Hi, we need a manual roll manipulator for our mobile lifters. Converting plants get their film and paper rolls standing on a pallet, and each one has to end up lying level in front of a machine spindle. Today two people wrestle it round. I want one person to pick the roll up, tip it through 90 degrees and line it up, all by hand, with no power or air at the tool.

Rolls weigh up to 200 kg, are 250 to 600 mm wide and up to 600 mm across, with 76 mm cardboard cores that really measure 73 to 79. The outer wraps mustn't be marked. Tipping should take no more than 100 N at the handle, whatever the width. At the spindle the operator needs at least 12 degrees of swing to either side, but while steering the roll must stay in the middle against a 200 N side push. Letting go must take two deliberate actions, and the controls must survive a 250 N yank. Every tool gets one proof lift at twice the load. Plants hose down, so anything with bearings needs IP65. Standing straight at a spindle, the tool can be 150 mm wide at most. Aim for 18 kg, because one fitter hangs it on. The lifter's carriage has four M10 holes, 40 mm across by 280 mm high, and takes 2,000 N·m of forward tipping.

We'd build about 60 a year at a cost of roughly €2,500 each. We're a sheet-metal and machining shop: there's no money for moulds or dies, and all the welding goes through one welder.

## Design

**What the roll does to the tool**

200 kg is 1,962 N. I size for a roll centre 390 mm ahead of the turning joint, slightly beyond the 369 mm that a 600 mm roll needs. The worst moments are when the roll hangs by its core, when it lies level far out, and half way through the turn, when 0.71 of its weight (1,387 N) acts across the arm.

**1. Hold the core, not the wraps.** Outside clamps for a 600 mm roll break the 150 mm width and press on the wraps. A mandrel does neither. Its nose reaches 245 mm beyond the arm, so it goes into a 250 mm roll standing on a pallet.

**2. Turn about a 45 degree axis.** A cross hinge at the roll's end face lies 300 mm from the centre of a wide roll: 1,962 × 0.3 = 590 N·m, which needs a gearbox. An axis sloping 45 degrees through the roll's centre tips it 90 degrees in a half turn without raising or lowering it.

**3. Set the arm to the roll's width.** The centre must lie on that axis, so the mandrel moves along the arm. A friction clamp could slip if left loose, so I use nine notches at 30 mm. Widths of 250 to 600 mm use seven; one is spare at each end. Half a notch off, 200 kg gives 1,962 × 0.015 / 2 = 15 N·m. The tool's own arm adds about 13 N·m and the bearings perhaps 5. At the hoop handle, 0.5 m from the axis, that is about 65 N.

**4. A swivel from catalogue bearings.** The tilt is 1,962 × 0.39 = 765 N·m, or about 21 kN at the bearing's 36 mm mean radius. Plain faces at 0.15 friction would need about 115 N·m, too much by hand. A crossed-roller ring would do the job in one part, but the cost aim favours standard thrust bearings:
- a 60 × 85 needle bearing between two turned 145 mm discs
- a 25 mm king pin in a bronze bush
- an 81105 roller bearing under a self-locking nut

An acetal ring with two O-rings closes the gap. A third O-ring seals the beam flange. The screws, lock bushes and stop pins lie outside the ring's O-rings. Three 10 mm pins take the first blow at the ends of travel; an 8 mm index plunger then holds the arm.

**5. Post and beam.** Both are 60 × 60 × 3 stainless tube. The bending is 1,962 × 0.69 = 1,354 N·m on about 11.9 cm³, or 114 MPa. Across the upper screws' bores about 8.9 cm³ is left, which makes 152 MPa. The proof lift doubles that to 304 MPa, above annealed 304's 210. Welding softens cold-formed tube locally, perhaps to the same 210, so the tube is ordered in lean duplex 1.4162, yield 480. A 4 mm plate closes the mitre. Welded sleeves let the M8 screws clamp through the post.

**6. Rear swing.** Two folded 8 mm brackets share one hardened 12 mm pin. The bronze bushes are about 325 mm apart and carry some 5 kN each. Adjustable screws limit the swing to 15 degrees each way. The centre lock sits only 25 mm behind the pin: a 200 N push 752 mm ahead puts 6 kN on its 10 mm plunger.

**7. Arm.** In mid-turn the twist is 1,387 × 0.38 = 530 N·m. Two 6 mm folded cheeks, a 3 mm root box and a shouldered tip spacer resist it. Stainless 304 is the general grade, but these pieces and the mandrel body are ordered in lean duplex 1.4162, yield 480. Two pins 50 mm apart hold the mandrel. With a level roll the 12 mm lock pin takes 1,962 × 333 / 50 = 13 kN, about 58 MPa in double shear.

**8. A jaw that tightens under load.** The jaw runs on rollers in 20 degree ramps, so a hanging roll wedges it outward. It needs friction of about 0.31 at the core. Smooth steel on board may not give that, so a hardened tooth plate bites. The mandrel spans 71.5 to 81 mm. A spring sets the jaw and the hand lever draws it in. A sprung bolt latches the lever open and shut; the fingers must lift a disc 6 mm before it moves.

**How each family is made**

At 60 a year there are no dedicated tools.
- Brackets, cheeks, mandrel body and jaw carrier: laser cut and folded, with bend radii near the plate thickness. Holes that must line up are reamed after folding; the mounting bracket's and the cheeks' after welding.
- Gussets, flanges, knee plate, cap and guard: laser cut.
- Pull link, tooth plate and ramp plates: laser cut in 420 and hardened. The ramp slots are milled.
- Post, beam and sleeves: sawn tube.
- Discs, king pin, spacers and lever rod: turned. Working pins, rollers and latch bolt are 420, hardened; pins and rollers are also ground.
- Bushes: turned bronze. Seal ring, link spacers and grip: turned acetal.
- Root box, lever yoke and hoop: bent. Bow handles: bent aluminium bar.
- Springs: coiled wire.

Bought: thrust bearings, O-rings, index plungers, drill bushes, set screws, ball lock pin, slotted latch pin, washer, nuts, clips, dowels and screws. There are no cables or hoses.

**Order of assembly**

1. Weld the mounting bracket, frame, arm and lever; ream, then passivate.
2. Press the bushes into the swing bracket, slide it into the mounting bracket, and fit pin and clips. Add centre lock and stop screws.
3. Screw on the frame.
4. Build the swivel on the bench, run the nut down until the play is gone, and screw it to the beam. Fit its index plunger.
5. Join jaw, ramps, link and lever, lay them in the mandrel body and press in the cross pins. Add the tooth plate.
6. Screw on the bow handles. Pass the mandrel head first between the cheeks and push in the lock pin. Fit guard, latch pin and grip. Removing those three and the lock pin lets the mandrel out for service.
7. Screw the arm to the swivel. Try cores of 73, 76 and 79 mm, then proof load with 400 kg on a fixed rig.

**Check against the brief**

The model below doesn't have the changes that this list still calls for. The tool can't be released without them.

- 200 kg: missed. In the outermost notch at mid-turn the root of the first notch is estimated to yield locally, and the roll to sag about 14 mm. The cheeks need more steel there, sized for twice the load; that adds weight.
- Twice the load: missed at the cheeks, for the same reason; the grip is to be tested. In a 79 mm core it is estimated at 5 kN against 3.9 kN, and depends on the board's strength. The post's tube sees 304 MPa against 480. If the upper sleeves, which are annealed 304, carried nothing, about 6.8 cm³ would be left: 2 × 1,354 / 6.8 = 398 MPa, still below 480.
- Cores 73 to 79: met, 71.5 to 81.
- Rolls 250 to 600 wide, 600 across: met. A 250 × 600 roll stays at least 130 mm from the post's screw heads throughout the turn. On the pallet it has to stand within 150 mm of the edge, because the post's foot hangs lower than its underside. In a 79 mm core the jaw runs forward to about 255 mm beyond the arm, so there the arm has to be held 10 mm above a 250 mm roll while it grips.
- Unmarked wraps: met; the teeth do mark the core.
- 100 N to tip: to be tested; worked at about 65 N.
- 12 degrees of swing: met, 15; soft stops are missed. The stops have no buffers, so the roll must be led to them. Buffers have to be added and worked out for a pushed roll; the 3 degrees free for their travel are only 34 × tan 3° = 1.8 mm at the stop screws, so the swing may have to open further.
- 200 N side push: to be tested. The lock bush's clearance alone lets the roll wander about 8 mm. Unless the buyer accepts that as the middle, the lock needs a tapered plunger or a place farther behind the pin.
- Two actions to release: met in number, missed in safety under a hanging roll. The latch doesn't sense load, so it doesn't block the lever under a hanging roll. The lock pin carries a hanging roll too; drawing it takes a button press and a pull. Either could drop the roll, so the lever needs a catch that the load holds shut, and the mandrel's head a stop that hangs on the cheeks whenever the pin is out. Both have to be worked out: the pull link is slack while the jaw grips, so the catch must take the load from elsewhere, and the stop must hold a roll that falls the 21 mm needed for changing notch.
- 250 N on the controls: missed at the hoop; the rest is to be tested. For a yank across the lever's swing the latch slot leaves about 50 mm³ of section modulus, and 250 × 53 / 50 = 265 MPa exceeds 304's 210. The rod is therefore ordered in duplex 1.4462, yield 450. Along its swing it sees about 164 MPa. The knobs of the plungers and lock pin need the same test. The hoop misses: each leg sees 125 × 239 / 136 = 220 MPa at its foot against 304's 210, so it needs a thicker tube.
- IP65: to be tested at the swivel; missed at the swing, whose bronze bushes are unsealed. Each needs a seal at both ends; the room for them has to be worked out. The grip and locks are open mechanics. If the buyer counts the jaw's greased rollers as bearings, they need seals too.
- 150 mm wide: met, 145 over the discs. The swing's stops are plain set screws, because star knobs on them would make it 153.
- 18 kg: missed, at an estimated 20.7 kg before the changes in this list. The rear swing and heavy plate cost the difference. Question to the buyer: may the fitter hang the tool without its arm, then screw the arm on? That splits the weight about in half.
- Carriage moment: met. An upright roll in the outermost notch gives 1,962 × 0.825 = 1,620 N·m, and the tool adds under 100. The proof lift would exceed 2,000 N·m, so it is done on a fixed rig, never on the lifter.
- Carriage holes: met, four 11 mm holes for M10, 40 × 280 mm apart.
- €2,500: not costed; parts and hours have to be priced before release. Folded plate, sawn tube, catalogue bearings and bought locks serve it.
- One welder: not shown. The weld hours for 60 tools a year have to be added up and compared with what one person can give.

One more hazard is open: nothing guides the mandrel while it changes notch. The hand holds it, unloaded, and can drop it, so the stop on its head has to catch it then too.

design.py (build123d, millimetres) builds the pieces and their assembly, and ends with product, the parts list, where each made piece names the folder of its shop programs. Its other words: bodies: what moves as one, the first standing still; joins: how the copies of a body hold; joints: a tree, each at 0 in the pose drawn; after: joints that move first; holds_by: the pair that keeps a setting, or hand, or load; stops: copies that meet at the end of a range; loops: pins that close a linkage; followers: pushed along until they touch; springs: their two ends; order: each copy with the way it comes from, and how far; show: about six seconds of the product at work; stands: false if it is held, hung or bolted down; mounted: what a wall, door or bench holds; comes_out: pulls right out; along: threaded on before the wire is fixed; part_of: the larger machine; carries: the load of its use; yearly: how many are made in a year; spec: the ratings, loads, sizes and flows of such a product; turn: leaves its place by turning; tools: tool points with their payload; tolerances: datums, sizes and fits that matter, by piece. Part 1 of 2:

FILE: design.py
"""For 76 mm cores: rear swing, 45 degree swivel, notched arm, gripping mandrel."""
import cmath
import math

from build123d import *


PRESS, TURNED_PRESS = 0.04, 0.06  # interference where pin or seat is ground, and where neither is
UNDER = 0.03  # the seat of a bought dowel or bush is reamed this much under size
RUN = 0.1  # a reamed eye is this much larger than its pin
LEAD = 0.5  # lead-in chamfer
M4, M6, M8, M10 = 4, 6, 8, 10
M4_CLEAR, M6_CLEAR, M8_CLEAR, M10_CLEAR = 4.5, 6.6, 9, 11

# Frame. The post's rear face is x = 0; heights are measured down from the top of the beam.
TUBE, TUBE_WALL, TUBE_R = 60, 3, 5
POST_H = 410
CAP_T = 2  # cap
KNEE_T, KNEE_R, KNEE_VENT_D = 4, 5, 8  # plate between the mitres, welded to both tubes and dressed flush
BOLT_Y, BOLT_DROPS = 17, (123, 398)
UPPER_SLEEVE_D, SLEEVE_D = 15, 12  # crush sleeves, welded in and dressed flush; the upper ones replace the wall that their holes take
SLEEVE_PLAY, WELD_PREP = 0.2, 1.5
SWIVEL_X, SWIVEL_TILT = 330, 45

# Rear swing (A1): a module of its own between the post and the lifter's carriage.
SWING_X, SWING_RANGE = -32, 15
PLATE, PLATE_R = 8, 8
MOUNT_X, MOUNT_W, MOUNT_DROPS = -91, 80, (88, 442)
MOUNT_NOSE, MOUNT_NOSE_W, MOUNT_SHOULDER = -14, 30, -38
MOUNT_HOLE_Y, MOUNT_HOLE_PITCH = 20, 280  # four M10 to the lifter's carriage
MOUNT_WINDOW_W, MOUNT_WINDOW_L, MOUNT_WINDOW_R = 60, 240, 16  # lightening window against the carriage
GUSSET_X, GUSSET_Z = 42, 55
SWING_PIN_D, SWING_PIN_PLAY, SWING_PIN_OVER = 12, 0.1, 4  # pressing the bushes in takes half of this play
CLIP_GROOVE, CLIP_T, CLIP_D, CLIP_PLAY = 10, 1.2, 20, 0.6  # DIN 6799 size 10
BUSH_D, BUSH_FLANGE_D, BUSH_FLANGE_T, BUSH_END_PLAY = 16, 22, 1.5, 1.5
SWING_W, SWING_EYE_R = 60, 17
WINDOW_W, WINDOW_L = 42, 236  # window behind the post
TONGUE_W, TONGUE_ROOT, TONGUE_END = 26, -60, -77
CENTRE_LOCK_X, CENTRE_PIN_D, CENTRE_STROKE = -57, 10, 12
CENTRE_BUSH_BORE, CENTRE_BUSH_D = 10.2, 18  # hardened DIN 179 bush in the tongue
STOP_X, STOP_DROP, STOP_SCREW_L = -66, 104, 30  # set screws: knobs would stand out beyond the discs

# Swivel (A2). Its z runs forward and down from the middle of the black ring, its x toward the lock.
DISC_D, DISC_T, DISC_GAP = 145, 12, 8
BEAM_BOLTS, ARM_BOLTS = (40, 42), (30, 50)
CLOCK_R, DOWEL_D, DOWEL_L, DOWEL_SEAT = 40, 6, 12, 6.5  # dowels in blind holes, which leave the race seats whole
FLANGE_T, EAR_R, WAIST = 8, 12, (49, 47)
ARM_FLANGE_FLATS, SCALLOP_R, SCALLOP_X = (-60, 56), 24, 74
LOCK_R, LOCK_THREAD, LOCK_PIN_D, LOCK_STROKE = 60, 12, 8, 8
LOCK_HOLE, LOCK_BUSH_D, LOCK_BUSH_L = 8.2, 15, 12  # DIN 179 bush
RING_D, RING_PLAY = 106, 0.1
RING_CLEAR, RING_PILOT_H = 0.6, 2  # the ring centres on the fixed race plate and clears the cage
ORING_BORE, ORING_CORD, ORING_ROOM = 92, 2, (2.5, 1.5)  # O-rings in closed grooves
FLANGE_SEAL_BORE, FLANGE_SEAL_CORD, FLANGE_SEAL_ROOM = 58, 3, (4, 2.3)  # O-ring round the rear bearing
NEEDLE_BORE, NEEDLE_D, NEEDLE_PLATE = 60, 85, 2  # needle thrust bearing 60 x 85, 8 thick with its two hardened plates
ROLLER_BORE, ROLLER_D, ROLLER_H, ROLLER_PLATE = 25, 42, 11, 3  # roller thrust bearing 81105
SPIGOT_H, BOSS_H, PILOT_D, PILOT_H = 5.5, 1.5, 50, 2  # each disc centres its own race plate
KING_D, KING_PLAY, KING_SEAT, KING_HEAD, KING_HEAD_H, KING_PITCH = 25, 0.1, 26, 36, 7, 1.5
KING_BUSH_D, KING_NUT_D, KING_NUT_H = 30, 38, 10.5
LIP_BORE, LIP_T, BACKING_D, BACKING_T = 26, 3, 44, 4  # a lip in the fixed disc and an ISO 7089 washer under the nut back the 81105's washers over their whole width
TURN_RANGE, OVERTRAVEL = 180, 0.15  # the stops lie just beyond the two locked positions, within the lock's play, and take the blow of an arriving roll
STOP_PIN_R, STOP_PIN_AT, STOP_PIN_D, STOP_PIN_L, STOP_PIN_OUT = 63, -25, 10, 18, 7  # one pin in the turning disc runs between two in the fixed disc

# Arm (A3), lying level: x outward and z up from the middle of the black ring.
CHEEK_T, CHEEK_R, ARM_GAP = 6, 6, 51
CHEEK_TOP, CHEEK_BOTTOM, LEDGE_Y = 20, -69, 55
SETTINGS, PITCH, FIRST_SETTING = 9, 30, 150
HOLE_Z, HOLE_D, NOTCH_DROP, NOTCH_W, TOOTH_R = -7, 12.2, 50, 16.3, 3
LEDGE_CORNER = 8
LEDGE_OVER, TIP_OVER, TIP_Z, TIP_HALF, TIP_R = 21, 54, -29, 33, 11
TAB_L, TAB_H, TAB_PLAY = 30, 5, 0.2  # each cheek keys into a slot of the arm flange
BOX_T, BOX_R, BOX_END, BOX_BOTTOM, BOX_DRAIN_D = 3, 6, 124, -35, 8  # a folded plate closes the arm's root into a box against the twist at mid-turn
SPACER_OVER, SPACER_D = 38, 10
SPACER_BODY_D, SPACER_PREP = 18, 3  # its shoulders set the gap, and are bevelled for flush welds that carry the arm's twist
HANDLE_Y, BOW_STARTS, BOW_SPAN, BOW_H, BOW_T, BOW_W, BOW_R = 44, (83, 250), 112, 48, 12, 18, 20
BOW_SECTION_R = 5.5
BOW_THREAD, BOW_HOLE = 13, 17
HOOP_OVER, HOOP_D, HOOP_LEG, HOOP_SLANT, HOOP_LEAN, HOOP_R = 10, 12, 103, 142, 26, 28
HOOP_WALL, HOOP_SEAT = 2, 4  # its ends stand in holes of the ledges and are welded shut

# Mandrel (A4): x toward the nose and z toward the web, from the lock pin.
BODY_W, BODY_T, BODY_WEB, BODY_EDGE = 50, 5, 20, -28
BODY_R = 5  # the tightest safe fold in this sheet
WEB_START, WEB_END, NOSE_LEAD, NOSE_APEX, NOSE_R = -50, 283, 6, 317, 10
HEAD_END, HEAD_TOP, HEAD_R, HEAD_SHOULDER, NECK_Z = -118, 21, 20, -85, 7
SET_PIN_D, NOTCH_PIN_D, NOTCH_PIN_L, UNSEAT = 12, 16, 64, 21
LINK_PINS, LINK_PIN_Z, LINK_PIN_D = (118, 260), 4, 10
SPRING_PIN, SPRING_PIN_D = (297, -19), 6
# The jaw rolls on ramps that rise toward the nose, so a hanging roll wedges it out: it locks itself from a friction of 0.31 in every core.
RAMP_ANGLE, RAMP_T, RAMP_Y, RAMP_Z, RAMP_PLAY, RAMP_RIM = 20, 4, 15.4, (-30, 13.8), 0.3, 4
RAMP_BEVEL, RAMP_BEVEL_ANGLE = 1.7, 40  # the plate's back is bevelled on both faces and reaches into the mandrel's fold, for a deeper rim over the link pins
RAMP_SPACERS, RAMP_SPACER_Z, RAMP_SPACER_D, RAMP_SPIGOT_D = (146, 242), 3, 10, 6  # shouldered spacers, pressed into both plates, close the linkage before it goes in
JAW_PINS, JAW_PIN_Z, JAW_PIN_D, JAW_PIN_L, JAW_ROLLER_D, JAW_ROLLER_W = (96.5, 168), -6, 8, 39, 16, 4.2  # greased axles and rollers, shut in by the mandrel's walls
CARRIER_X, CARRIER_Z, CARRIER_W, CARRIER_T, CARRIER_LUG_R = (80, 252), (-32, -12), 30, 4, 8
TOOTH_PLATE_X, TOOTH_PLATE_W, TOOTH_PLATE_T = (71, 290), 53, 3
TOOTH_LEAD_L, TOOTH_LEAD_W = 22, 20  # the plate's front end tapers and leads the core's rim onto the teeth
TOOTH_PITCH, TOOTH_DEPTH, TOOTH_HOOK, TOOTH_LAND, TOOTH_COUNT = 4.5, 2.5, 0.4, 0.5, 42
TOOTH_SCREWS, CSK_D = (105, 150, 195, 240), 9.2
PIVOT, PIVOT_D, CRANK, CRANK_PIN_D, LEVER_OPEN, LEVER_RANGE = (-88, -9), 10, (34, -4), 8, 6, 96
YOKE_W, YOKE_T, YOKE_H, YOKE_L, YOKE_TAIL = 39, 4, 25, 52, 12
PULL_T, PULL_EYE_R, PULL_SPACER_D, LUG_ANGLE = 6, 7.5, 12, 220
LOST_MOTION, PULL_SLOT_W = 30.5, 8.3  # the link's slot lets the lever fold right down in every core
GUARD_D, GUARD_T, GUARD_HOLE, ROD_D, ROD_HOLE = 68, 2, 11, 10, 10.2
ROD_PREP = 2.5  # the yoke is countersunk from below, and the rod's weld fills the bevel
# A bolt in the rod latches the lever open and shut, behind a tooth on the link's head; the fingers lift it by the guard.
LATCH_D, LATCH_Z, LATCH_STROKE, LATCH_PLAY, LATCH_TOOTH_R = 5.8, (42, 64), 6, 0.4, 13.5
LATCH_BORE, LATCH_BORE_END, LATCH_SLOT_W, LATCH_PIN_D, LATCH_PIN_L = 6, 82, 3, 2.5, 16
LATCH_SPRING_D, LATCH_SPRING_WIRE, LATCH_SPRING_COILS, LATCH_SPRING_FREE = 5.4, 0.6, 12, 25
GRIP_START, GRIP_L, GRIP_ROOT_D, GRIP_D = 84, 48, 16, 20
GRIP_THREAD, GRIP_TAP, GRIP_CORE, GRIP_HOLE, GRIP_CONE = 20, 23, 8.5, 26, 2.5
ROD_POINT_D, ROD_POINT_FLAT = 7.5, 3  # the rod ends in a dog point, and the grip is screwed tight onto its cone
SPRING_D, SPRING_WIRE, SPRING_COILS, SPRING_FREE = 20, 3, 24, 100  # it presses the teeth into a 76 core with 330 N

# Worked out from the above
DISC_BACK = DISC_GAP / 2 + DISC_T
FLANGE_FACE = DISC_BACK + FLANGE_T
BOSS_FACE, SPIGOT_R = DISC_GAP / 2 - BOSS_H, NEEDLE_BORE / 2 - 0.1
LAST_SETTING = FIRST_SETTING + (SETTINGS - 1) * PITCH
SLOPE = math.sin(math.radians(SWIVEL_TILT))
SWIVEL_Z = LAST_SETTING + HOOP_OVER + HOOP_SLANT * math.sin(math.radians(HOOP_LEAN)) + HOOP_D / 2
TOP = SWIVEL_Z + FLANGE_FACE * SLOPE + TUBE / 2
BEAM_END = SWIVEL_X - FLANGE_FACE * SLOPE
BEAM_HOLES, ARM_HOLES = ([(x * i, y * j) for i in (1, -1) for j in (1, -1)] for x, y in (BEAM_BOLTS, ARM_BOLTS))
STOP_PIN_GAP = 2 * math.degrees(math.asin(STOP_PIN_D / 2 / STOP_PIN_R)) + OVERTRAVEL
RUNNING_STOP, *FIXED_STOPS = ((STOP_PIN_R * math.cos(a), STOP_PIN_R * math.sin(a)) for a in map(math.radians, (STOP_PIN_AT, STOP_PIN_AT + STOP_PIN_GAP, STOP_PIN_AT - TURN_RANGE - STOP_PIN_GAP)))
BEAM_DOWEL, ARM_DOWEL = (0, -CLOCK_R), (0, CLOCK_R)
FLANGE_SEAL_R = (FLANGE_SEAL_BORE + FLANGE_SEAL_ROOM[0]) / 2
ORING_R = (ORING_BORE + ORING_CORD) / 2
KING_NUT_FACE = -DISC_BACK - ROLLER_H - BACKING_T
KING_THREAD = (KING_NUT_FACE - KING_NUT_H - 1.5, KING_NUT_FACE + 2.5)
SETTING_XS = [FIRST_SETTING + k * PITCH for k in range(SETTINGS)]
BOW_FEET = [x + span for x in BOW_STARTS for span in (0, BOW_SPAN)]
ROOT_X, CHEEK_BEND = FLANGE_FACE / SLOPE, CHEEK_TOP - CHEEK_T - CHEEK_R  # the arm flange's face is x = ROOT_X + z
LEDGE_START, LEDGE_END, HOOP_X = ROOT_X + CHEEK_TOP, LAST_SETTING + LEDGE_OVER, LAST_SETTING + HOOP_OVER
MOUNT_TOP, MOUNT_BOTTOM = (TOP - drop for drop in MOUNT_DROPS)
SWING_BOTTOM = MOUNT_BOTTOM + PLATE + BUSH_FLANGE_T
SWING_TOP = MOUNT_TOP - PLATE - BUSH_FLANGE_T - BUSH_END_PLAY
MOUNT_HOLES = [(y, (MOUNT_TOP + MOUNT_BOTTOM + k * MOUNT_HOLE_PITCH) / 2) for y in (MOUNT_HOLE_Y, -MOUNT_HOLE_Y) for k in (1, -1)]
POST_BOLTS = [(y, TOP - drop) for drop in BOLT_DROPS for y in (-BOLT_Y, BOLT_Y)]
STOP_TIP = (SWING_X - STOP_X + M8 / 2) * math.tan(math.radians(SWING_RANGE)) + TONGUE_W / 2 / math.cos(math.radians(SWING_RANGE))
JAW_PIN, RAMP = complex(JAW_PINS[0], JAW_PIN_Z), cmath.rect(1, math.radians(-RAMP_ANGLE))  # points and ways in the mandrel's x and z are complex numbers
SPRING_RUN = complex(*SPRING_PIN) - complex(JAW_PINS[1], JAW_PIN_Z)
SPRING_L = abs(SPRING_RUN) + (JAW_PIN_D + SPRING_PIN_D) / 2 + SPRING_WIRE  # the hooks bear on the pins' far sides
LATCH_PIN_Z = YOKE_L + GUARD_T + LATCH_PIN_D / 2
LATCH_SLOT = (LATCH_PIN_Z - LEAD, LATCH_PIN_Z + LATCH_STROKE - (LATCH_SLOT_W - LATCH_PIN_D) / 2)
LATCH_SPRING_L = LATCH_BORE_END - LATCH_Z[1]


def on_lever(along, across=0.0, folded=0.0):
    """A point of the lever in the mandrel's x and z."""
    return complex(*PIVOT) + complex(along, across) * cmath.rect(1, math.radians(180 + LEVER_OPEN - folded))


def jaw_travel(folded):
    """How far the spring draws the free jaw along its ramps when the lever is folded so far."""
    crank = (on_lever(*CRANK, folded) - JAW_PIN) / RAMP
    return crank.real + math.sqrt(abs(JAW_PIN - on_lever(*CRANK)) ** 2 - crank.imag**2)


JAW_STROKE = jaw_travel(LEVER_RANGE)  # the mandrel spans 71.5 drawn in and 81 fully out


def on_link(spot):
    """The point of the pull link, as drawn, that comes to this spot when the lever is folded."""
    crank, folded = on_lever(*CRANK), on_lever(*CRANK, LEVER_RANGE)
    return crank + (spot - folded) * (JAW_PIN - crank) / (JAW_PIN + JAW_STROKE * RAMP - folded)


def xz(point):
    return point.real, point.imag


def outline(corners, plane=Plane.XY):
    """A sketch through corners (x, y) or (x, y, radius)."""
    with BuildSketch(plane) as sketch:
        with BuildLine():
            Polyline(*[c[:2] for c in corners], close=True)
        make_face()
        for x, y, radius in (c for c in corners if len(c) == 3):
            fillet(sketch.vertices().sort_by_distance((x, y, 0))[0], radius)
    return sketch.sketch


def both_sides(half):
    """Corners of an outline that is symmetric about the x axis."""
    return half + [(c[0], -c[1], *c[2:]) for c in reversed(half) if c[1]]


def channel(width, back, edge, t, r, plane):
    """The section of a folded channel: its back lies at y = back, its legs end at y = edge."""
    w, inside = width / 2, back + math.copysign(t, edge - back)
    return outline([(-w, edge), (-w, back, r + t), (w, back, r + t), (w, edge), (w - t, edge), (w - t, inside, r), (t - w, inside, r), (t - w, edge)], plane)


def rod_profile(d, z0, z1, lead=LEAD):
    return [(0, z0), (d / 2 - lead, z0), (d / 2, z0 + lead), (d / 2, z1 - lead), (d / 2 - lead, z1), (0, z1)]


def ring_profile(bore, d, z0, z1, lead=0.3):
    return [(bore / 2 + lead, z0), (d / 2 - lead, z0), (d / 2, z0 + lead), (d / 2, z1 - lead), (d / 2 - lead, z1), (bore / 2 + lead, z1), (bore / 2, z1 - lead), (bore / 2, z0 + lead)]


def turned(profile):
    """A body of revolution about z from corners (radius, z)."""
    with BuildPart() as piece:
        revolve(outline(profile, Plane.XZ), Axis.Z)
    return piece.part


def tube(bore, d, length):
    with BuildPart() as piece:
        Cylinder(d / 2, length)
        Hole(bore / 2)
    return piece.part


def drilled(plane, spots, d, depth=1000, both=True):
    """Holes in the part being built."""
    with BuildSketch(plane) as holes:
        with Locations(*spots):
            Circle(d / 2)
    extrude(holes.sketch, depth, both=both, mode=Mode.SUBTRACT)


# ---------------------------------------------------------------- rear swing

def mount_lug():
    return both_sides([(MOUNT_X, MOUNT_W / 2), (MOUNT_SHOULDER, MOUNT_W / 2, 8), (MOUNT_NOSE, MOUNT_NOSE_W / 2, 12)])


def make_mounting_bracket():
    with BuildPart() as bracket:
        middle = Plane((0, 0, (MOUNT_TOP + MOUNT_BOTTOM) / 2), x_dir=(0, 0, 1), z_dir=(0, 1, 0))
        extrude(channel(MOUNT_TOP - MOUNT_BOTTOM, MOUNT_X, 0, PLATE, PLATE_R, middle), MOUNT_W / 2, both=True)
        extrude(outline(mount_lug()), TOP, dir=(0, 0, 1), mode=Mode.INTERSECT)
        with BuildSketch(Plane.YZ.offset(MOUNT_X)):
            with Locations((0, middle.origin.Z)):
                RectangleRounded(MOUNT_WINDOW_W, MOUNT_WINDOW_L, MOUNT_WINDOW_R)
        extrude(amount=PLATE, mode=Mode.SUBTRACT)
        drilled(Plane.YZ, MOUNT_HOLES, M10_CLEAR)
        drilled(Plane.XY, [(SWING_X, 0)], SWING_PIN_D)
        drilled(Plane.XY.offset(MOUNT_TOP), [(CENTRE_LOCK_X, 0)], 16, PLATE + 1)  # M16 x 1.5 for the centre lock
    return bracket.part


def gusset_outline():
    return [(0, 0, PLATE_R), (GUSSET_X, 0), (GUSSET_X, 2), (2, GUSSET_Z), (0, GUSSET_Z)]


def make_gusset():
    with BuildPart() as gusset:
        extrude(outline(gusset_outline()), PLATE, dir=(0, 0, 1))
    return gusset.part


STOP_HOLE = (STOP_X - MOUNT_X - PLATE, STOP_DROP - MOUNT_DROPS[0] - PLATE)


def make_stop_gusset():
    with BuildPart() as gusset:
        extrude(outline(gusset_outline()), PLATE, dir=(0, 0, 1))
        drilled(Plane.XY, [STOP_HOLE], M8)
    return gusset.part


def swing_lug(tongue):
    root = [(0, SWING_W / 2), (-PLATE - PLATE_R - 6, SWING_W / 2, 10)]
    if tongue:
        return both_sides(root + [(TONGUE_ROOT, TONGUE_W / 2, 10), (TONGUE_END, TONGUE_W / 2, 2)])
    return both_sides(root + [(SWING_X - SWING_EYE_R, TONGUE_W / 2, 14)])


def make_swing_bracket():
    middle = (SWING_TOP + SWING_BOTTOM) / 2
    with BuildPart() as lugs:
        extrude(outline(swing_lug(True), Plane.XY.offset(middle)), TOP, dir=(0, 0, 1))
        extrude(outline(swing_lug(False), Plane.XY.offset(middle)), TOP, dir=(0, 0, -1))
    with BuildPart() as bracket:
        extrude(channel(SWING_TOP - SWING_BOTTOM, 0, TONGUE_END, PLATE, PLATE_R, Plane((0, 0, middle), x_dir=(0, 0, 1), z_dir=(0, 1, 0))), SWING_W / 2, both=True)
        add(lugs.part, mode=Mode.INTERSECT)
        with BuildSketch(Plane.YZ):
            with Locations((0, middle)):
                SlotOverall(WINDOW_L, WINDOW_W, rotation=90)
        extrude(amount=-PLATE, mode=Mode.SUBTRACT)
        drilled(Plane.YZ, POST_BOLTS, M8_CLEAR)
        drilled(Plane.XY, [(SWING_X, 0)], BUSH_D)
        drilled(Plane.XY.offset(SWING_TOP), [(CENTRE_LOCK_X, 0)], CENTRE_BUSH_D - UNDER, PLATE + 1)
    return bracket.part


def swing_pin_profile():
    r, groove, half = (SWING_PIN_D - SWING_PIN_PLAY) / 2, CLIP_GROOVE / 2, (MOUNT_TOP - MOUNT_BOTTOM) / 2
    inner, outer, end = half + CLIP_PLAY, half + CLIP_PLAY + CLIP_T + 0.05, half + SWING_PIN_OVER
    top = [(r, inner), (groove, inner), (groove, outer), (r, outer), (r, end - LEAD), (r - LEAD, end), (0, end)]
    return [(x, -z) for x, z in reversed(top)] + top


def make_swing_pin():
    return turned(swing_pin_profile())


def swing_bush_profile():
    r, bore, end = (BUSH_D + TURNED_PRESS) / 2, SWING_PIN_D / 2, PLATE - LEAD
    return [(bore + 0.3, -BUSH_FLANGE_T), (BUSH_FLANGE_D / 2, -BUSH_FLANGE_T), (BUSH_FLANGE_D / 2, 0), (r, 0), (r, end - LEAD), (r - LEAD, end), (bore + 0.3, end), (bore, end - 0.3), (bore, 0.3 - BUSH_FLANGE_T)]


def make_swing_bush():
    return turned(swing_bush_profile())


# ---------------------------------------------------------------- frame

def tube_section(plane):
    with BuildSketch(plane) as section:
        RectangleRounded(TUBE, TUBE, TUBE_R)
        RectangleRounded(TUBE - 2 * TUBE_WALL, TUBE - 2 * TUBE_WALL, TUBE_R - TUBE_WALL, mode=Mode.SUBTRACT)
    return section.sketch


POST_FOOT = TOP - POST_H + CAP_T
SLEEVE_HOLES = list(zip(POST_BOLTS, 2 * [UPPER_SLEEVE_D + SLEEVE_PLAY] + 2 * [SLEEVE_D + SLEEVE_PLAY]))
MITRE = Plane((TUBE / 2, 0, TOP - TUBE / 2), z_dir=(1, 0, 1))
SWIVEL_PLANE = Plane((SWIVEL_X, 0, SWIVEL_Z), x_dir=(SLOPE, 0, SLOPE), z_dir=(SLOPE, 0, -SLOPE))


def make_post():
    with BuildPart() as post:
        extrude(tube_section(Plane((TUBE / 2, 0, POST_FOOT))), POST_H)
        split(bisect_by=MITRE.offset(-KNEE_T / 2), keep=Keep.BOTTOM)
        for (y, z), d in SLEEVE_HOLES:
            with Locations(Plane((0, y, z), z_dir=(-1, 0, 0))):
                CounterSinkHole(d / 2, d / 2 + WELD_PREP, counter_sink_angle=90)
    return post.part


def make_beam():
    with BuildPart() as beam:
        extrude(tube_section(Plane((-1, 0, TOP - TUBE / 2), x_dir=(0, 1, 0), z_dir=(1, 0, 0))), SWIVEL_X + TUBE)
        split(bisect_by=MITRE.offset(KNEE_T / 2), keep=Keep.TOP)
        split(bisect_by=SWIVEL_PLANE.offset(-FLANGE_FACE), keep=Keep.BOTTOM)
    return beam.part


def post_cap_face():
    with BuildSketch() as face:
        RectangleRounded(TUBE, TUBE, TUBE_R)
    return face.sketch


def make_post_cap():
    with BuildPart() as cap:
        extrude(post_cap_face(), CAP_T)
    return cap.part


def knee_plate_face():
    with BuildSketch() as face:
        RectangleRounded(TUBE / SLOPE, TUBE, KNEE_R)
        Circle(KNEE_VENT_D / 2, mode=Mode.SUBTRACT)
    return face.sketch


def make_knee_plate():
    with BuildPart() as plate:
        extrude(knee_plate_face(), KNEE_T)
    return plate.part


def make_crush_sleeve():
    return tube(M8_CLEAR, SLEEVE_D, TUBE)


def make_upper_sleeve():
    return tube(M8_CLEAR, UPPER_SLEEVE_D, TUBE)


def beam_flange_face():
    with BuildSketch() as face:
        (x, y), (waist_x, waist_y) = (v + EAR_R for v in BEAM_BOLTS), WAIST
        ear = [(waist_x, 12, 15), (x, y - 2 * EAR_R - 4, 15), (x, y, EAR_R), (x - 2 * EAR_R - 2, y, 12), (12, waist_y, 15)]
        add(outline(both_sides(ear + [(-c[0], *c[1:]) for c in reversed(ear)])))
        Circle(PILOT_D / 2 + 0.2, mode=Mode.SUBTRACT)
        with Locations(*BEAM_HOLES):
            Circle(M8_CLEAR / 2, mode=Mode.SUBTRACT)
    return face.sketch


def make_beam_flange():
    with BuildPart() as flange:
        extrude(beam_flange_face(), FLANGE_T)
        drilled(Plane.XY, [BEAM_DOWEL], DOWEL_D + 0.2)
    return flange.part


# ---------------------------------------------------------------- swivel

def fixed_disc_profile():
    r, bore, face, spigot, pilot, seat = DISC_D / 2, KING_BUSH_D / 2, -DISC_GAP / 2, SPIGOT_R, PILOT_D / 2, ROLLER_D / 2 + 0.1
    nose, tail = face + SPIGOT_H, -DISC_BACK - PILOT_H
    return [(LIP_BORE / 2, -DISC_BACK), (seat, -DISC_BACK), (seat, tail + LEAD), (seat + LEAD, tail), (pilot - LEAD, tail), (pilot, tail + LEAD), (pilot, -DISC_BACK),
            (r - LEAD, -DISC_BACK), (r, LEAD - DISC_BACK), (r, face - LEAD), (r - LEAD, face), (spigot, face), (spigot, nose - LEAD), (spigot - LEAD, nose), (bore + LEAD, nose), (bore, nose - LEAD),
            (bore, LIP_T - DISC_BACK), (LIP_BORE / 2, LIP_T - DISC_BACK)]


def dowel_hole(face, spot, inward):
    """A blind reamed seat, drilled 1 deeper."""
    drilled(Plane.XY.offset(face), [spot], DOWEL_D - UNDER, inward * DOWEL_SEAT, both=False)
    drilled(Plane.XY.offset(face), [spot], DOWEL_D - 0.2, inward * (DOWEL_SEAT + 1), both=False)


def make_fixed_disc():
    with BuildPart() as disc:
        revolve(outline(fixed_disc_profile(), Plane.XZ), Axis.Z)
        drilled(Plane.XY, BEAM_HOLES, M8)
        drilled(Plane.XY, [(LOCK_R, 0)], LOCK_THREAD)  # M12 x 1.5
        drilled(Plane.XY, FIXED_STOPS, STOP_PIN_D - UNDER)
        dowel_hole(-DISC_BACK, BEAM_DOWEL, 1)
        with BuildSketch(Plane.XY.offset(-DISC_BACK)):
            Circle(FLANGE_SEAL_BORE / 2 + FLANGE_SEAL_ROOM[0])
            Circle(FLANGE_SEAL_BORE / 2, mode=Mode.SUBTRACT)
        extrude(amount=FLANGE_SEAL_ROOM[1], mode=Mode.SUBTRACT)
    return disc.part


def turning_disc_profile():
    r, bore, face = DISC_D / 2, KING_SEAT / 2, DISC_GAP / 2
    return [(bore + LEAD, BOSS_FACE), (SPIGOT_R - LEAD, BOSS_FACE), (SPIGOT_R, BOSS_FACE + LEAD), (SPIGOT_R, face), (r - LEAD, face), (r, face + LEAD),
            (r, DISC_BACK - LEAD), (r - LEAD, DISC_BACK), (bore + LEAD, DISC_BACK), (bore, DISC_BACK - LEAD), (bore, BOSS_FACE + LEAD)]


def make_turning_disc():
    with BuildPart() as disc:
        revolve(outline(turning_disc_profile(), Plane.XZ), Axis.Z)
        drilled(Plane.XY, ARM_HOLES, M8)
        drilled(Plane.XY, [(LOCK_R, 0), (-LOCK_R, 0)], LOCK_BUSH_D - UNDER)
        drilled(Plane.XY, [RUNNING_STOP], STOP_PIN_D - UNDER)
        dowel_hole(DISC_BACK, ARM_DOWEL, -1)
    return disc.part


def king_pin_profile():
    thread, journal, seat, head = KING_D / 2, (KING_D - KING_PLAY) / 2, (KING_SEAT + TURNED_PRESS) / 2, KING_HEAD / 2
    (tip, run_out), step, top = KING_THREAD, BOSS_FACE + LEAD, DISC_BACK + KING_HEAD_H
    return [(0, tip), (thread - 1.2, tip), (thread, tip + 1.2), (thread, run_out), (journal, run_out), (journal, step), (seat, step + 1), (seat, DISC_BACK), (head, DISC_BACK), (head, top - 1), (head - 1, top), (0, top)]


def make_king_pin():
    return turned(king_pin_profile())


def king_bush_profile():
    return ring_profile(KING_D, KING_BUSH_D + TURNED_PRESS, 0, DISC_T + SPIGOT_H - LIP_T - LEAD, LEAD)


def make_king_bush():
    return turned(king_bush_profile())


def seal_ring_profile():
    pilot, bore, r, h = NEEDLE_D / 2 + RUN, NEEDLE_D / 2 + RING_CLEAR, RING_D / 2, DISC_GAP / 2 - RING_PLAY
    return [(pilot + 0.3, -h), (r - 0.3, -h), (r, 0.3 - h), (r, h - 0.3), (r - 0.3, h), (bore, h), (bore, RING_PILOT_H + LEAD - h), (pilot, RING_PILOT_H - h), (pilot, 0.3 - h)]


def make_seal_ring():
    width, depth = ORING_ROOM
    with BuildPart() as ring:
        revolve(outline(seal_ring_profile(), Plane.XZ), Axis.Z)
        for side in (1, -1):
            with BuildSketch(Plane.XY.offset(side * (DISC_GAP / 2 - RING_PLAY))):
                Circle(ORING_R + width / 2)
                Circle(ORING_R - width / 2, mode=Mode.SUBTRACT)
            extrude(amount=-side * depth, mode=Mode.SUBTRACT)
    return ring.part


# ---------------------------------------------------------------- arm

def arm_flange_face():
    low, high = ARM_FLANGE_FLATS
    with BuildSketch() as face:
        Circle(DISC_D / 2)
        with Locations(((low + high) / 2, 0)):
            Rectangle(high - low, 2 * DISC_D, mode=Mode.INTERSECT)
        with Locations((SCALLOP_X, 0), (-SCALLOP_X, 0)):
            Circle(SCALLOP_R, mode=Mode.SUBTRACT)
        fillet(face.vertices(), 4)
        Circle(KING_HEAD / 2 + 0.2, mode=Mode.SUBTRACT)
        with Locations(*ARM_HOLES):
            Circle(M8_CLEAR / 2, mode=Mode.SUBTRACT)
        with GridLocations(0, ARM_GAP + CHEEK_T, 1, 2):
            Rectangle(TAB_L + TAB_PLAY, CHEEK_T + TAB_PLAY, mode=Mode.SUBTRACT)
    return face.sketch


def make_arm_flange():
    with BuildPart() as flange:
        extrude(arm_flange_face(), FLANGE_T)
        drilled(Plane.XY, [ARM_DOWEL], DOWEL_D + 0.2)
    return flange.part


def on_flange(x, z=FLANGE_FACE):
    """A point of the swivel in the arm's x and z."""
    return (z + x) * SLOPE, (x - z) * SLOPE


def fold_start(angle):
    """Where the cheek's fold meets the flange at this angle, counted from the side wall."""
    return ROOT_X + CHEEK_BEND + (CHEEK_R + CHEEK_T) * math.sin(math.radians(angle))


def cheek_face(ledge):
    """The cheek's side wall, and above it the corners of its ledge, from the tip to the root."""
    notch, heel = HOLE_Z - NOTCH_DROP, on_flange(ARM_FLANGE_FLATS[0])
    tab = [on_flange(TAB_L / 2), on_flange(TAB_L / 2, FLANGE_FACE - TAB_H), on_flange(-TAB_L / 2, FLANGE_FACE - TAB_H), on_flange(-TAB_L / 2)]
    teeth = [corner for x in SETTING_XS for corner in ((x - NOTCH_W / 2, CHEEK_BOTTOM, TOOTH_R), (x - NOTCH_W / 2, notch), (x + NOTCH_W / 2, notch), (x + NOTCH_W / 2, CHEEK_BOTTOM, TOOTH_R))]
    corners = [(fold_start(0), CHEEK_BEND), *tab, heel, (heel[0] + heel[1] - CHEEK_BOTTOM, CHEEK_BOTTOM, 18), *teeth,
               (LEDGE_END - 3, CHEEK_BOTTOM, TOOTH_R), (LEDGE_END, TIP_Z - TIP_HALF, 5), (LAST_SETTING + TIP_OVER, TIP_Z, TIP_R), (LEDGE_END, TIP_Z + TIP_HALF, TOOTH_R), *ledge]
    with BuildSketch() as face:
        add(outline(corners))
        with Locations(*[(x, notch) for x in SETTING_XS]):
            Circle(NOTCH_W / 2, mode=Mode.SUBTRACT)
        with Locations((LAST_SETTING + SPACER_OVER, TIP_Z)):
            Circle(SPACER_D / 2 + RUN, mode=Mode.SUBTRACT)
    return face.sketch


def make_left_cheek():
    """Wall, fold and ledge all run to the flange and are welded there; the row of holes is reamed through both cheeks afterwards."""
    inner, outer, under = ARM_GAP / 2, ARM_GAP / 2 + CHEEK_T, CHEEK_TOP - CHEEK_T
    section = [(inner, CHEEK_BOTTOM - 1), (outer, CHEEK_BOTTOM - 1), (outer, under, CHEEK_R), (LEDGE_Y, under), (LEDGE_Y, CHEEK_TOP), (inner, CHEEK_TOP, CHEEK_R + CHEEK_T)]
    side = cheek_face([(LEDGE_END, CHEEK_TOP + 1), (fold_start(0) - 1, CHEEK_TOP + 1), (fold_start(0) - 1, CHEEK_BEND)])
    fold_axis, reach = Vector(0, outer + CHEEK_R, CHEEK_BEND), 2 * (CHEEK_R + CHEEK_T)
    rays = [(fold_start(a), Vector(0, -math.cos(math.radians(a)), math.sin(math.radians(a)))) for a in range(0, 91, 10)]
    with BuildPart() as cheek:
        extrude(outline(section, Plane.YZ), 2 * LAST_SETTING, both=True)
        extrude(Plane.XZ * side, 2 * LEDGE_Y, both=True, mode=Mode.INTERSECT)
        loft([Face(Wire.make_polygon([fold_axis + Vector(x, 0, 0) + ray * r for x, r in ((ROOT_X, 1), (end, 1), (end, reach), (ROOT_X, reach))])) for end, ray in rays], mode=Mode.SUBTRACT)
        with Locations((LEDGE_START, fold_axis.Y, CHEEK_BEND)):
            Box(LEDGE_START, LEDGE_Y, reach, align=(Align.MAX, Align.MIN, Align.MIN), mode=Mode.SUBTRACT)
        fillet(cheek.edges().filter_by(Axis.Z).group_by(Axis.Y)[-1].sort_by(Axis.X)[-1], LEDGE_CORNER)
        drilled(Plane.XZ, [(x, HOLE_Z) for x in SETTING_XS], HOLE_D)
        drilled(Plane.XY, [(x, HANDLE_Y) for x in BOW_FEET], M6_CLEAR)
        drilled(Plane.XY, [(HOOP_X, HANDLE_Y)], HOOP_D + 2 * RUN)
    return cheek.part


def make_right_cheek():
    left = make_left_cheek()
    with BuildPart() as cheek:
        mirror(left, Plane.XZ)
    return cheek.part


BOX_LEGS = (ROOT_X + CHEEK_BEND, ROOT_X + BOX_BOTTOM + BOX_T)  # where the upper and the lower leg meet the flange
BOX_MIDDLE = (CHEEK_BEND + BOX_BOTTOM) / 2


def make_root_box():
    (upper, lower), top, inside = BOX_LEGS, CHEEK_BEND, BOX_END - BOX_T
    section = [(upper, top), (BOX_END, top, BOX_R + BOX_T), (BOX_END, BOX_BOTTOM, BOX_R + BOX_T), (lower, BOX_BOTTOM),
               (lower, BOX_BOTTOM + BOX_T), (inside, BOX_BOTTOM + BOX_T, BOX_R), (inside, top - BOX_T, BOX_R), (upper, top - BOX_T)]
    with BuildPart() as box:
        extrude(outline(section, Plane.XZ), ARM_GAP / 2, both=True)
        drilled(Plane.YZ, [(0, BOX_MIDDLE)], BOX_DRAIN_D)
    return box.part


def tip_spacer_profile():
    """Its shoulders are chamfered for the welds."""
    spigot, r, shoulder, end = SPACER_D / 2, SPACER_BODY_D / 2, ARM_GAP / 2, ARM_GAP / 2 + CHEEK_T
    top = [(r, shoulder - SPACER_PREP), (r - SPACER_PREP, shoulder), (spigot, shoulder), (spigot, end - LEAD), (spigot - LEAD, end), (0, end)]
    return [(x, -z) for x, z in reversed(top)] + top


def make_tip_spacer():
    return turned(tip_spacer_profile())


def make_hoop_handle():
    lean = math.radians(HOOP_LEAN)
    x, z = HOOP_SLANT * math.sin(lean), HOOP_LEG + HOOP_SLANT * math.cos(lean)
    with BuildPart() as hoop:
        with BuildLine():
            FilletPolyline((0, -HANDLE_Y, -HOOP_SEAT), (0, -HANDLE_Y, HOOP_LEG), (x, -HANDLE_Y, z), (x, HANDLE_Y, z), (0, HANDLE_Y, HOOP_LEG), (0, HANDLE_Y, -HOOP_SEAT), radius=HOOP_R)
        with BuildSketch(Plane((0, -HANDLE_Y, -HOOP_SEAT))):
            Circle(HOOP_D / 2)
            Circle(HOOP_D / 2 - HOOP_WALL, mode=Mode.SUBTRACT)
        sweep()
    return hoop.part


def make_bow_handle():
    with BuildPart() as bow:
        with BuildLine(Plane.XZ):
            FilletPolyline((0, 0), (0, BOW_H - BOW_T / 2), (BOW_SPAN, BOW_H - BOW_T / 2), (BOW_SPAN, 0), radius=BOW_R)
        with BuildSketch():
            RectangleRounded(BOW_T, BOW_W, BOW_SECTION_R)
        sweep()
        drilled(Plane.XY, [(0, 0), (BOW_SPAN, 0)], M6, BOW_THREAD)
        drilled(Plane.XY, [(0, 0), (BOW_SPAN, 0)], M6 - 1, BOW_HOLE)
    return bow.part


# ---------------------------------------------------------------- mandrel

BODY_BEND = BODY_WEB - BODY_T - BODY_R
# Through pins are stepped: the tip passes the near wall (-y) freely, each seat is pressed over its own wall only, and a shoulder stops it
PIN_STEP, PIN_RELIEF = 1, 0.2
PINS = {"notch": (NOTCH_PIN_D + PIN_STEP, NOTCH_PIN_L, BODY_W, BODY_T), "link": (LINK_PIN_D, BODY_W, BODY_W, BODY_T),  # near seat, length, width over the walls, wall
        "spring": (SPRING_PIN_D, BODY_W, BODY_W, BODY_T), "crank": (CRANK_PIN_D, YOKE_W, YOKE_W, YOKE_T)}
STUB_L = (BODY_W - YOKE_W) / 2 + YOKE_T
BODY_HOLES = [(PIVOT, PIVOT_D), ((0, 0), HOLE_D)]
BODY_SEATS = [((NOTCH_DROP, 0), PINS["notch"][0]), *[((x, LINK_PIN_Z), LINK_PIN_D) for x in LINK_PINS], (SPRING_PIN, SPRING_PIN_D)]


def stepped_seat(spot, d):
    drilled(Plane.XZ, [spot], d - PIN_STEP)
    drilled(Plane.XZ, [spot], d, both=False)


def body_side():
    """One side wall, from the nose's end of the fold round to the head's."""
    return [(WEB_END + NOSE_LEAD, BODY_BEND), (NOSE_APEX, BODY_EDGE, NOSE_R), (HEAD_END, BODY_EDGE, HEAD_R), (HEAD_END, HEAD_TOP, HEAD_R), (HEAD_SHOULDER, HEAD_TOP, HEAD_R),
            (WEB_START - 4, NECK_Z, 3), (WEB_START, NECK_Z, 2), (WEB_START, BODY_BEND)]


def nose_lead(angle):
    """How far the nose's edge has run on at this angle of the fold, counted from the web."""
    return NOSE_LEAD * (angle / 90) ** 2


def make_mandrel_body():
    flat = BODY_W / 2 - BODY_T - BODY_R
    with BuildPart() as body:
        for side in (1, -1):
            extrude(outline(body_side(), Plane.XZ.offset(-side * BODY_W / 2)), BODY_T, dir=(0, -side, 0))
            rays = [(a, Vector(0, side * math.sin(math.radians(a)), math.cos(math.radians(a)))) for a in range(0, 91, 10)]
            strips = [[(WEB_START, BODY_R), (WEB_END + nose_lead(a), BODY_R), (WEB_END + nose_lead(a), BODY_R + BODY_T), (WEB_START, BODY_R + BODY_T)] for a, _ in rays]
            loft([Face(Wire.make_polygon([Vector(x, side * flat, BODY_BEND) + ray * r for x, r in strip])) for strip, (_, ray) in zip(strips, rays)])
        with Locations(((WEB_START + WEB_END) / 2, 0, BODY_WEB - BODY_T / 2)):
            Box(WEB_END - WEB_START, 2 * flat, BODY_T)
        for spot, d in BODY_HOLES:
            drilled(Plane.XZ, [spot], d)
        for spot, d in BODY_SEATS:
            stepped_seat(spot, d)
    return body.part


def pin_lands(kind):
    """The ground diameters of a stepped pin as (diameter, from, to), from the near end to the tip."""
    d, length, width, wall = PINS[kind]
    end, out, inside = length / 2, width / 2, width / 2 - wall
    lands = [(d + PRESS, -out, -inside), (d - PIN_RELIEF, -inside, inside), (d - PIN_STEP + PRESS, inside, out)]
    return [(d - PIN_STEP - PRESS, -end, -out), *lands, (d - PIN_STEP - PRESS, out, end)] if end > out else lands


def pin_profile(kind):
    (near, z0), *steps, (far, z1) = [(d / 2, z) for d, *ends in pin_lands(kind) for z in ends]
    return [(0, z0), (near - LEAD, z0), (near, z0 + LEAD), *steps, (far, z1 - LEAD), (far - LEAD, z1), (0, z1)]


def make_notch_pin():
    return turned(pin_profile("notch"))


def make_link_pin():
    return turned(pin_profile("link"))


def make_spring_pin():
    return turned(pin_profile("spring"))


def make_crank_pin():
    return turned(pin_profile("crank"))


def make_pivot_stub():
    return turned(rod_profile(PIVOT_D + PRESS, -STUB_L / 2, STUB_L / 2))


def make_jaw_pin():
    return turned(rod_profile(JAW_PIN_D - RUN, -JAW_PIN_L / 2, JAW_PIN_L / 2))


def jaw_roller_profile(stock=0.0):
    return ring_profile(JAW_PIN_D - stock, JAW_ROLLER_D + stock, 0, JAW_ROLLER_W)


def make_jaw_roller():
    return turned(jaw_roller_profile())


RAMP_SLOT_W = JAW_ROLLER_D + RAMP_PLAY
RAMP_SLOTS = [(complex(x, JAW_PIN_Z) - RAMP_PLAY * RAMP, complex(x, JAW_PIN_Z) + JAW_STROKE * RAMP) for x in JAW_PINS]


def ramp_plate_face(stock=0.0):
    """It hangs on the two link pins; the rollers bear on the flanks nearest the web."""
    (bottom, top), rim, nose = RAMP_Z, RAMP_SLOT_W / 2 + RAMP_RIM, LINK_PINS[1] + LINK_PIN_D
    sole = [corner for start, end in RAMP_SLOTS for corner in ((start.real - rim, start.imag - 8, 6), (end.real - 3, bottom, 10), (end.real + rim, bottom, 8), (end.real + rim + 2, start.imag - 2, 4))]
    with BuildSketch() as face:
        add(outline([(sole[0][0], top, 4), *sole, (nose, LINK_PIN_Z - LINK_PIN_D, 6), (nose, top, 4)]))
        for start, end in RAMP_SLOTS:
            SlotCenterPoint(xz((start + end) / 2), xz(end), RAMP_SLOT_W - 2 * stock, mode=Mode.SUBTRACT)
    return face.sketch


def make_ramp_plate():
    sole, top = RAMP_Z[0] - 1, RAMP_Z[1]
    heel = top - RAMP_BEVEL / math.tan(math.radians(RAMP_BEVEL_ANGLE))
    section = [(sole, 0), (heel, 0), (top, RAMP_BEVEL), (top, RAMP_T - RAMP_BEVEL), (heel, RAMP_T), (sole, RAMP_T)]
    with BuildPart() as plate:
        extrude(ramp_plate_face(), RAMP_T, dir=(0, 0, 1))
        extrude(outline(section, Plane.YZ), WEB_END, mode=Mode.INTERSECT)
        drilled(Plane.XY, [(x, LINK_PIN_Z) for x in LINK_PINS], LINK_PIN_D)
        drilled(Plane.XY, [(x, RAMP_SPACER_Z) for x in RAMP_SPACERS], RAMP_SPIGOT_D)
    return plate.part


def ramp_spacer_profile():
    spigot, r, end = (RAMP_SPIGOT_D + PRESS) / 2, RAMP_SPACER_D / 2, RAMP_Y + RAMP_T - RUN
    top = [(r, RAMP_Y - LEAD), (r - LEAD, RAMP_Y), (spigot, RAMP_Y), (spigot, end - LEAD), (spigot - LEAD, end), (0, end)]
    return [(x, -z) for x, z in reversed(top)] + top


def make_ramp_spacer():
    return turned(ramp_spacer_profile())


def carrier_side(floor):
    """Low walls that pass the link pins, with a lug for each axle."""
    (x0, x1), top, r = CARRIER_X, CARRIER_Z[1], CARRIER_LUG_R
    lugs = [corner for x in reversed(JAW_PINS) for corner in ((x + r + 2, top, 3), (x + r, JAW_PIN_Z + r, 7), (x - r, JAW_PIN_Z + r, 7), (x - r - 2, top, 3))]
    return [(x1, floor), (x1, top, 5), *lugs[:-1], (x0, top), (x0, floor)]

def make_jaw_carrier():
    with BuildPart() as carrier:
        extrude(channel(CARRIER_W, CARRIER_Z[0], BODY_WEB, CARRIER_T, CARRIER_T, Plane.YZ), WEB_END)
        extrude(outline(carrier_side(CARRIER_Z[0] - 1), Plane.XZ), CARRIER_W, both=True, mode=Mode.INTERSECT)
        drilled(Plane.XZ, [(x, JAW_PIN_Z) for x in JAW_PINS], JAW_PIN_D)
        drilled(Plane.XY, [(x, 0) for x in TOOTH_SCREWS], M4)
    return carrier.part


def tooth_plate_face():
    """Saw teeth on both long edges, hooked toward the arm, so that a hanging roll draws them in and takes the jaw with it."""
    (x0, x1), tip = TOOTH_PLATE_X, TOOTH_PLATE_W / 2
    first, root = x1 - TOOTH_LEAD_L - TOOTH_COUNT * TOOTH_PITCH, tip - TOOTH_DEPTH
    teeth = [corner for k in range(TOOTH_COUNT) for corner in ((first + k * TOOTH_PITCH, root), (first + k * TOOTH_PITCH - TOOTH_HOOK, tip), (first + k * TOOTH_PITCH - TOOTH_HOOK + TOOTH_LAND, tip))]
    return outline(both_sides([(x0, root, 2), *teeth, (x1 - TOOTH_LEAD_L, root), (x1, TOOTH_LEAD_W / 2, 4)]))


def make_tooth_plate():
    with BuildPart() as plate:
        extrude(tooth_plate_face(), TOOTH_PLATE_T, dir=(0, 0, 1))
        with Locations(Plane.XY.rotated((180, 0, 0))):
            with Locations(*[(x, 0) for x in TOOTH_SCREWS]):
                CounterSinkHole(M4_CLEAR / 2, CSK_D / 2, counter_sink_angle=90)
    return plate.part


PULL_EYE = xz(on_lever(*CRANK))
PULL_SLOT = (on_link(JAW_PIN + JAW_STROKE * RAMP - LOST_MOTION * RAMP), JAW_PIN)  # along the ramps when the lever is folded


def pull_link_face():
    """Cranked to pass the lock pin. Its heel stops the open lever, its lug meets the notch pin when the lever is folded, and the latch bolt drops in on either side of its tooth."""
    crank, (tail, tip), under, flank = on_lever(*CRANK), PULL_SLOT, YOKE_L - YOKE_T, LATCH_D / 2 + LATCH_PLAY
    normal = cmath.rect(1, math.radians(LUG_ANGLE))
    lug = [on_link(NOTCH_DROP + normal * complex((PINS["notch"][0] - PIN_RELIEF) / 2, k)) for k in (7, -2)]
    floor, past = LATCH_Z[0] - LEAD, YOKE_L + YOKE_T
    tooth = [crank, on_lever(floor), on_lever(floor, -flank), on_lever(past, -flank), *[on_link(on_lever(*spot, LEVER_RANGE)) for spot in ((past, flank), (floor, flank), (floor, -flank))]]
    heel = [xz(crank), xz(on_lever(floor)), (*xz(on_lever(floor, flank + 1)), 0.5), (*xz(on_lever(under, flank + 2)), 1), (*xz(on_lever(under, 24)), 12)]
    belly = [(-119, -43, 25), (-22, -36, 40), (-5, -28, 20), (62, -24, 20), xz(tip - 7j), xz(tail), (62, -12, 2), (*xz(lug[0]), 4), (*xz(lug[1]), 1),
             (-12, -20.5, 30), (-44, -25, 40), (-104, -23, 8), xz(crank + PULL_EYE_R)]
    with BuildSketch() as face:
        with Locations(xz(crank)):
            Circle(LATCH_TOOTH_R)
        add(outline([xz(corner) for corner in tooth]), mode=Mode.INTERSECT)
        with Locations(xz(crank)):
            Circle(PULL_EYE_R)
        add(outline(heel + belly))
        SlotCenterPoint(xz((tail + tip) / 2), xz(tip), 2 * PULL_EYE_R)
        SlotCenterPoint(xz((tail + tip) / 2), xz(tip - (tip - tail) / LOST_MOTION * (PULL_SLOT_W - JAW_PIN_D + RUN) / 2), PULL_SLOT_W, mode=Mode.SUBTRACT)
    return face.sketch


def make_pull_link():
    with BuildPart() as link:
        extrude(pull_link_face(), PULL_T, dir=(0, 0, 1))
        drilled(Plane.XY, [PULL_EYE], CRANK_PIN_D)
    return link.part


JAW_SPACER_ROOM = CARRIER_W - 2.5 * CARRIER_T  # clear of the carrier's folds


def spacer_profile(room):
    return ring_profile(JAW_PIN_D + 0.2, PULL_SPACER_D, 0, (room - PULL_T) / 2 - 0.2)


def make_crank_spacer():
    return turned(spacer_profile(YOKE_W - 2 * YOKE_T))


def make_jaw_spacer():
    return turned(spacer_profile(JAW_SPACER_ROOM))


# The lever's pieces have z along the lever from its pivot.

def make_lever_yoke():
    with BuildPart() as yoke:
        extrude(channel(YOKE_W, YOKE_L, -YOKE_TAIL, YOKE_T, YOKE_T, Plane.YZ), YOKE_H / 2, both=True)
        drilled(Plane.XZ, [(0, 0)], PIVOT_D + RUN)
        stepped_seat((-CRANK[1], CRANK[0]), CRANK_PIN_D)
        with Locations(Plane((0, 0, YOKE_L - YOKE_T), z_dir=(0, 0, -1))):
            CounterSinkHole(ROD_HOLE / 2, ROD_HOLE / 2 + ROD_PREP, counter_sink_angle=90)
    return yoke.part


def guard_face():
    with BuildSketch() as face:
        Circle(GUARD_D / 2)
        Circle(GUARD_HOLE / 2, mode=Mode.SUBTRACT)
    return face.sketch


def make_lever_guard():
    with BuildPart() as guard:
        extrude(guard_face(), GUARD_T)
    return guard.part


def lever_rod_profile():
    """The point's cone lies in that of the grip's drilled hole."""
    r, thread_end, apex = ROD_POINT_D / 2, GRIP_START + GRIP_THREAD, GRIP_START + GRIP_HOLE + GRIP_CONE
    rim, flat = ((d / 2, apex - GRIP_CONE * d / GRIP_CORE) for d in (ROD_POINT_D, ROD_POINT_FLAT))
    return [*rod_profile(ROD_D, YOKE_L - YOKE_T, thread_end, 0.8)[:3], (ROD_D / 2, thread_end - (ROD_D / 2 - r)), (r, thread_end), rim, flat, (0, flat[1])]


def make_lever_rod():
    """Welded into the yoke from below and dressed flush, so that the guard lies flat; the slots for the latch pin lie on its neutral axis."""
    with BuildPart() as rod:
        revolve(outline(lever_rod_profile(), Plane.XZ), Axis.Z)
        revolve(outline([(0, 0), (LATCH_BORE / 2, 0), (LATCH_BORE / 2, LATCH_BORE_END), (0, LATCH_BORE_END + 0.3 * LATCH_BORE)], Plane.XZ), Axis.Z, mode=Mode.SUBTRACT)
        with BuildSketch(Plane.XZ):
            SlotCenterPoint((0, sum(LATCH_SLOT) / 2), (0, LATCH_SLOT[1]), LATCH_SLOT_W)
        extrude(amount=ROD_D, both=True, mode=Mode.SUBTRACT)
    return rod.part


def latch_bolt_profile():
    return rod_profile(LATCH_D, *LATCH_Z, 0.3)


def make_latch_bolt():
    with BuildPart() as bolt:
        revolve(outline(latch_bolt_profile(), Plane.XZ), Axis.Z)
        drilled(Plane.XZ, [(0, LATCH_PIN_Z)], LATCH_PIN_D)
    return bolt.part


def grip_profile():
    return [(M10 / 2, 0), (GRIP_ROOT_D / 2, 0, 1.5), (GRIP_D / 2, GRIP_L / 2, 100), (GRIP_D / 2, GRIP_L, 6), (0, GRIP_L), (0, GRIP_HOLE + GRIP_CONE), (GRIP_CORE / 2, GRIP_HOLE), (GRIP_CORE / 2, GRIP_TAP), (M10 / 2, GRIP_TAP)]


def make_lever_grip():
    return turned(grip_profile())


def make_jaw_spring():
    return make_ring(SPRING_D - 2 * SPRING_WIRE, SPRING_D, 0, SPRING_L)


def make_latch_spring():
    return make_ring(LATCH_SPRING_D - 2 * LATCH_SPRING_WIRE, LATCH_SPRING_D, 0, LATCH_SPRING_L)


# ---------------------------------------------------------------- bought parts

def hexagon(across_flats, z=0.0):
    with BuildSketch(Plane.XY.offset(z)) as face:
        RegularPolygon(across_flats / 2, 6, major_radius=False, rotation=30)
    return face.sketch


def shank(d, length):
    return [(0, -length), (d / 2 - 0.6, -length), (d / 2, 0.6 - length), (d / 2, 0)]


def make_cap_screw(length):
    with BuildPart() as screw:
        revolve(outline(shank(M8, length) + [(6.5, 0), (6.5, 7.2), (5.8, 8), (0, 8)], Plane.XZ), Axis.Z)
        extrude(hexagon(6, 3.6), 5, mode=Mode.SUBTRACT)
    return screw.part


def make_button_screw(length):
    with BuildPart() as screw:
        revolve(outline(shank(M6, length) + [(5.25, 0), (5.25, 0.5), (4.3, 2.4, 4), (2.2, 3.3), (0, 3.3)], Plane.XZ), Axis.Z)
        extrude(hexagon(4, 1.2), 3, mode=Mode.SUBTRACT)
    return screw.part


def make_countersunk_screw(length):
    with BuildPart() as screw:
        revolve(outline([(0, -length), (1.6, -length), (2, 0.4 - length), (2, -2.48), (4.48, 0), (0, 0)], Plane.XZ), Axis.Z)
        extrude(hexagon(2.5, -1.8), 2, mode=Mode.SUBTRACT)
    return screw.part


def make_ring(bore, d, z0, z1):
    return turned([(bore / 2, z0), (d / 2, z0), (d / 2, z1), (bore / 2, z1)])


def make_thin_nut(d, across_flats, h):
    r, edge = across_flats / 2, h / 5
    with BuildPart() as nut:
        extrude(hexagon(across_flats), h)
        revolve(outline([(d / 2, 0), (r, 0), (1.16 * r, edge), (1.16 * r, h - edge), (r, h), (d / 2, h)], Plane.XZ), Axis.Z, mode=Mode.INTERSECT)
    return nut.part


def make_lock_nut():
    with BuildPart() as nut:
        add(make_thin_nut(M8, 13, 6.8))
        revolve(outline([(M8 / 2, 6.8), (6.1, 6.8), (6.1, 8.3), (5.2, 9.2), (M8 / 2, 9.2)], Plane.XZ), Axis.Z)
    return nut.part


def make_e_clip():
    with BuildPart() as clip:
        with BuildSketch():
            Circle(CLIP_D / 2)
            Circle(CLIP_GROOVE / 2, mode=Mode.SUBTRACT)
            with Locations((CLIP_D / 2, 0)):
                Rectangle(CLIP_D, 0.85 * CLIP_GROOVE, mode=Mode.SUBTRACT)
        extrude(amount=CLIP_T)
    return clip.part


def make_o_ring(bore, cord):
    with BuildPart() as ring:
        Torus((bore + cord) / 2, cord / 2)
    return ring.part


def make_king_nut():
    with BuildPart() as nut:
        revolve(outline(ring_profile(KING_D, KING_NUT_D, 0, KING_NUT_H, 0.8), Plane.XZ), Axis.Z)
        with PolarLocations(KING_NUT_D / 2, 4):
            Box(4, 5, 3 * KING_NUT_H, mode=Mode.SUBTRACT)
    return nut.part


# Index plungers: thread, its length, hexagon across flats, its height, knob, neck, knob height, cap height, pin, stroke. z = 0 is the underside of the hexagon.
TURN_PLUNGER = (LOCK_THREAD, DISC_T + 6, 14, 12, 25, 17, 24, 7, LOCK_PIN_D, LOCK_STROKE)
CENTRE_PLUNGER = (16, PLATE + 9.5, 19, 14, 31, 19, 23, 8, CENTRE_PIN_D, CENTRE_STROKE)


def make_plunger_body(size):
    thread, length, across_flats, h = size[:4]
    with BuildPart() as body:
        revolve(outline(shank(thread, length) + [(0, 0)], Plane.XZ), Axis.Z)
        extrude(hexagon(across_flats), h)
        Hole(size[8] / 2)
    return body.part


def make_plunger_pin(size):
    pin, stroke = size[8:]
    return turned(rod_profile(pin - 0.06, -size[1] - stroke, size[3] + 12, 0.6))


def make_plunger_knob(size):
    base, (d, neck, h, cap, pin) = size[3], size[4:9]
    r, top = pin / 2 - 0.03, base + h
    return turned([(r, base), (neck / 2 - 1, base, 0.5), (neck / 2, top - cap, 2), (d / 2, top - cap, 1), (d / 2, top - 1.5, 2), (d / 4, top, 15), (0, top), (0, base + 12), (r, base + 12)])


def make_stop_screw():
    """Its flat point lies at z = 0, its socket at the other end."""
    r, end = M8 / 2, STOP_SCREW_L
    with BuildPart() as screw:
        revolve(outline([(0, 0), (r, 0), (r, end - 0.6), (r - 0.6, end), (0, end)], Plane.XZ), Axis.Z)
        extrude(hexagon(4, end - 5), 6, mode=Mode.SUBTRACT)
    return screw.part


SET_PIN_GRIP, SET_PIN_L, SET_KNOB_D, SET_KNOB_H, SET_BUTTON_D = 65, 75.5, 40, 28, 9
SET_PIN_FLOAT = SET_PIN_GRIP - ARM_GAP - 2 * CHEEK_T
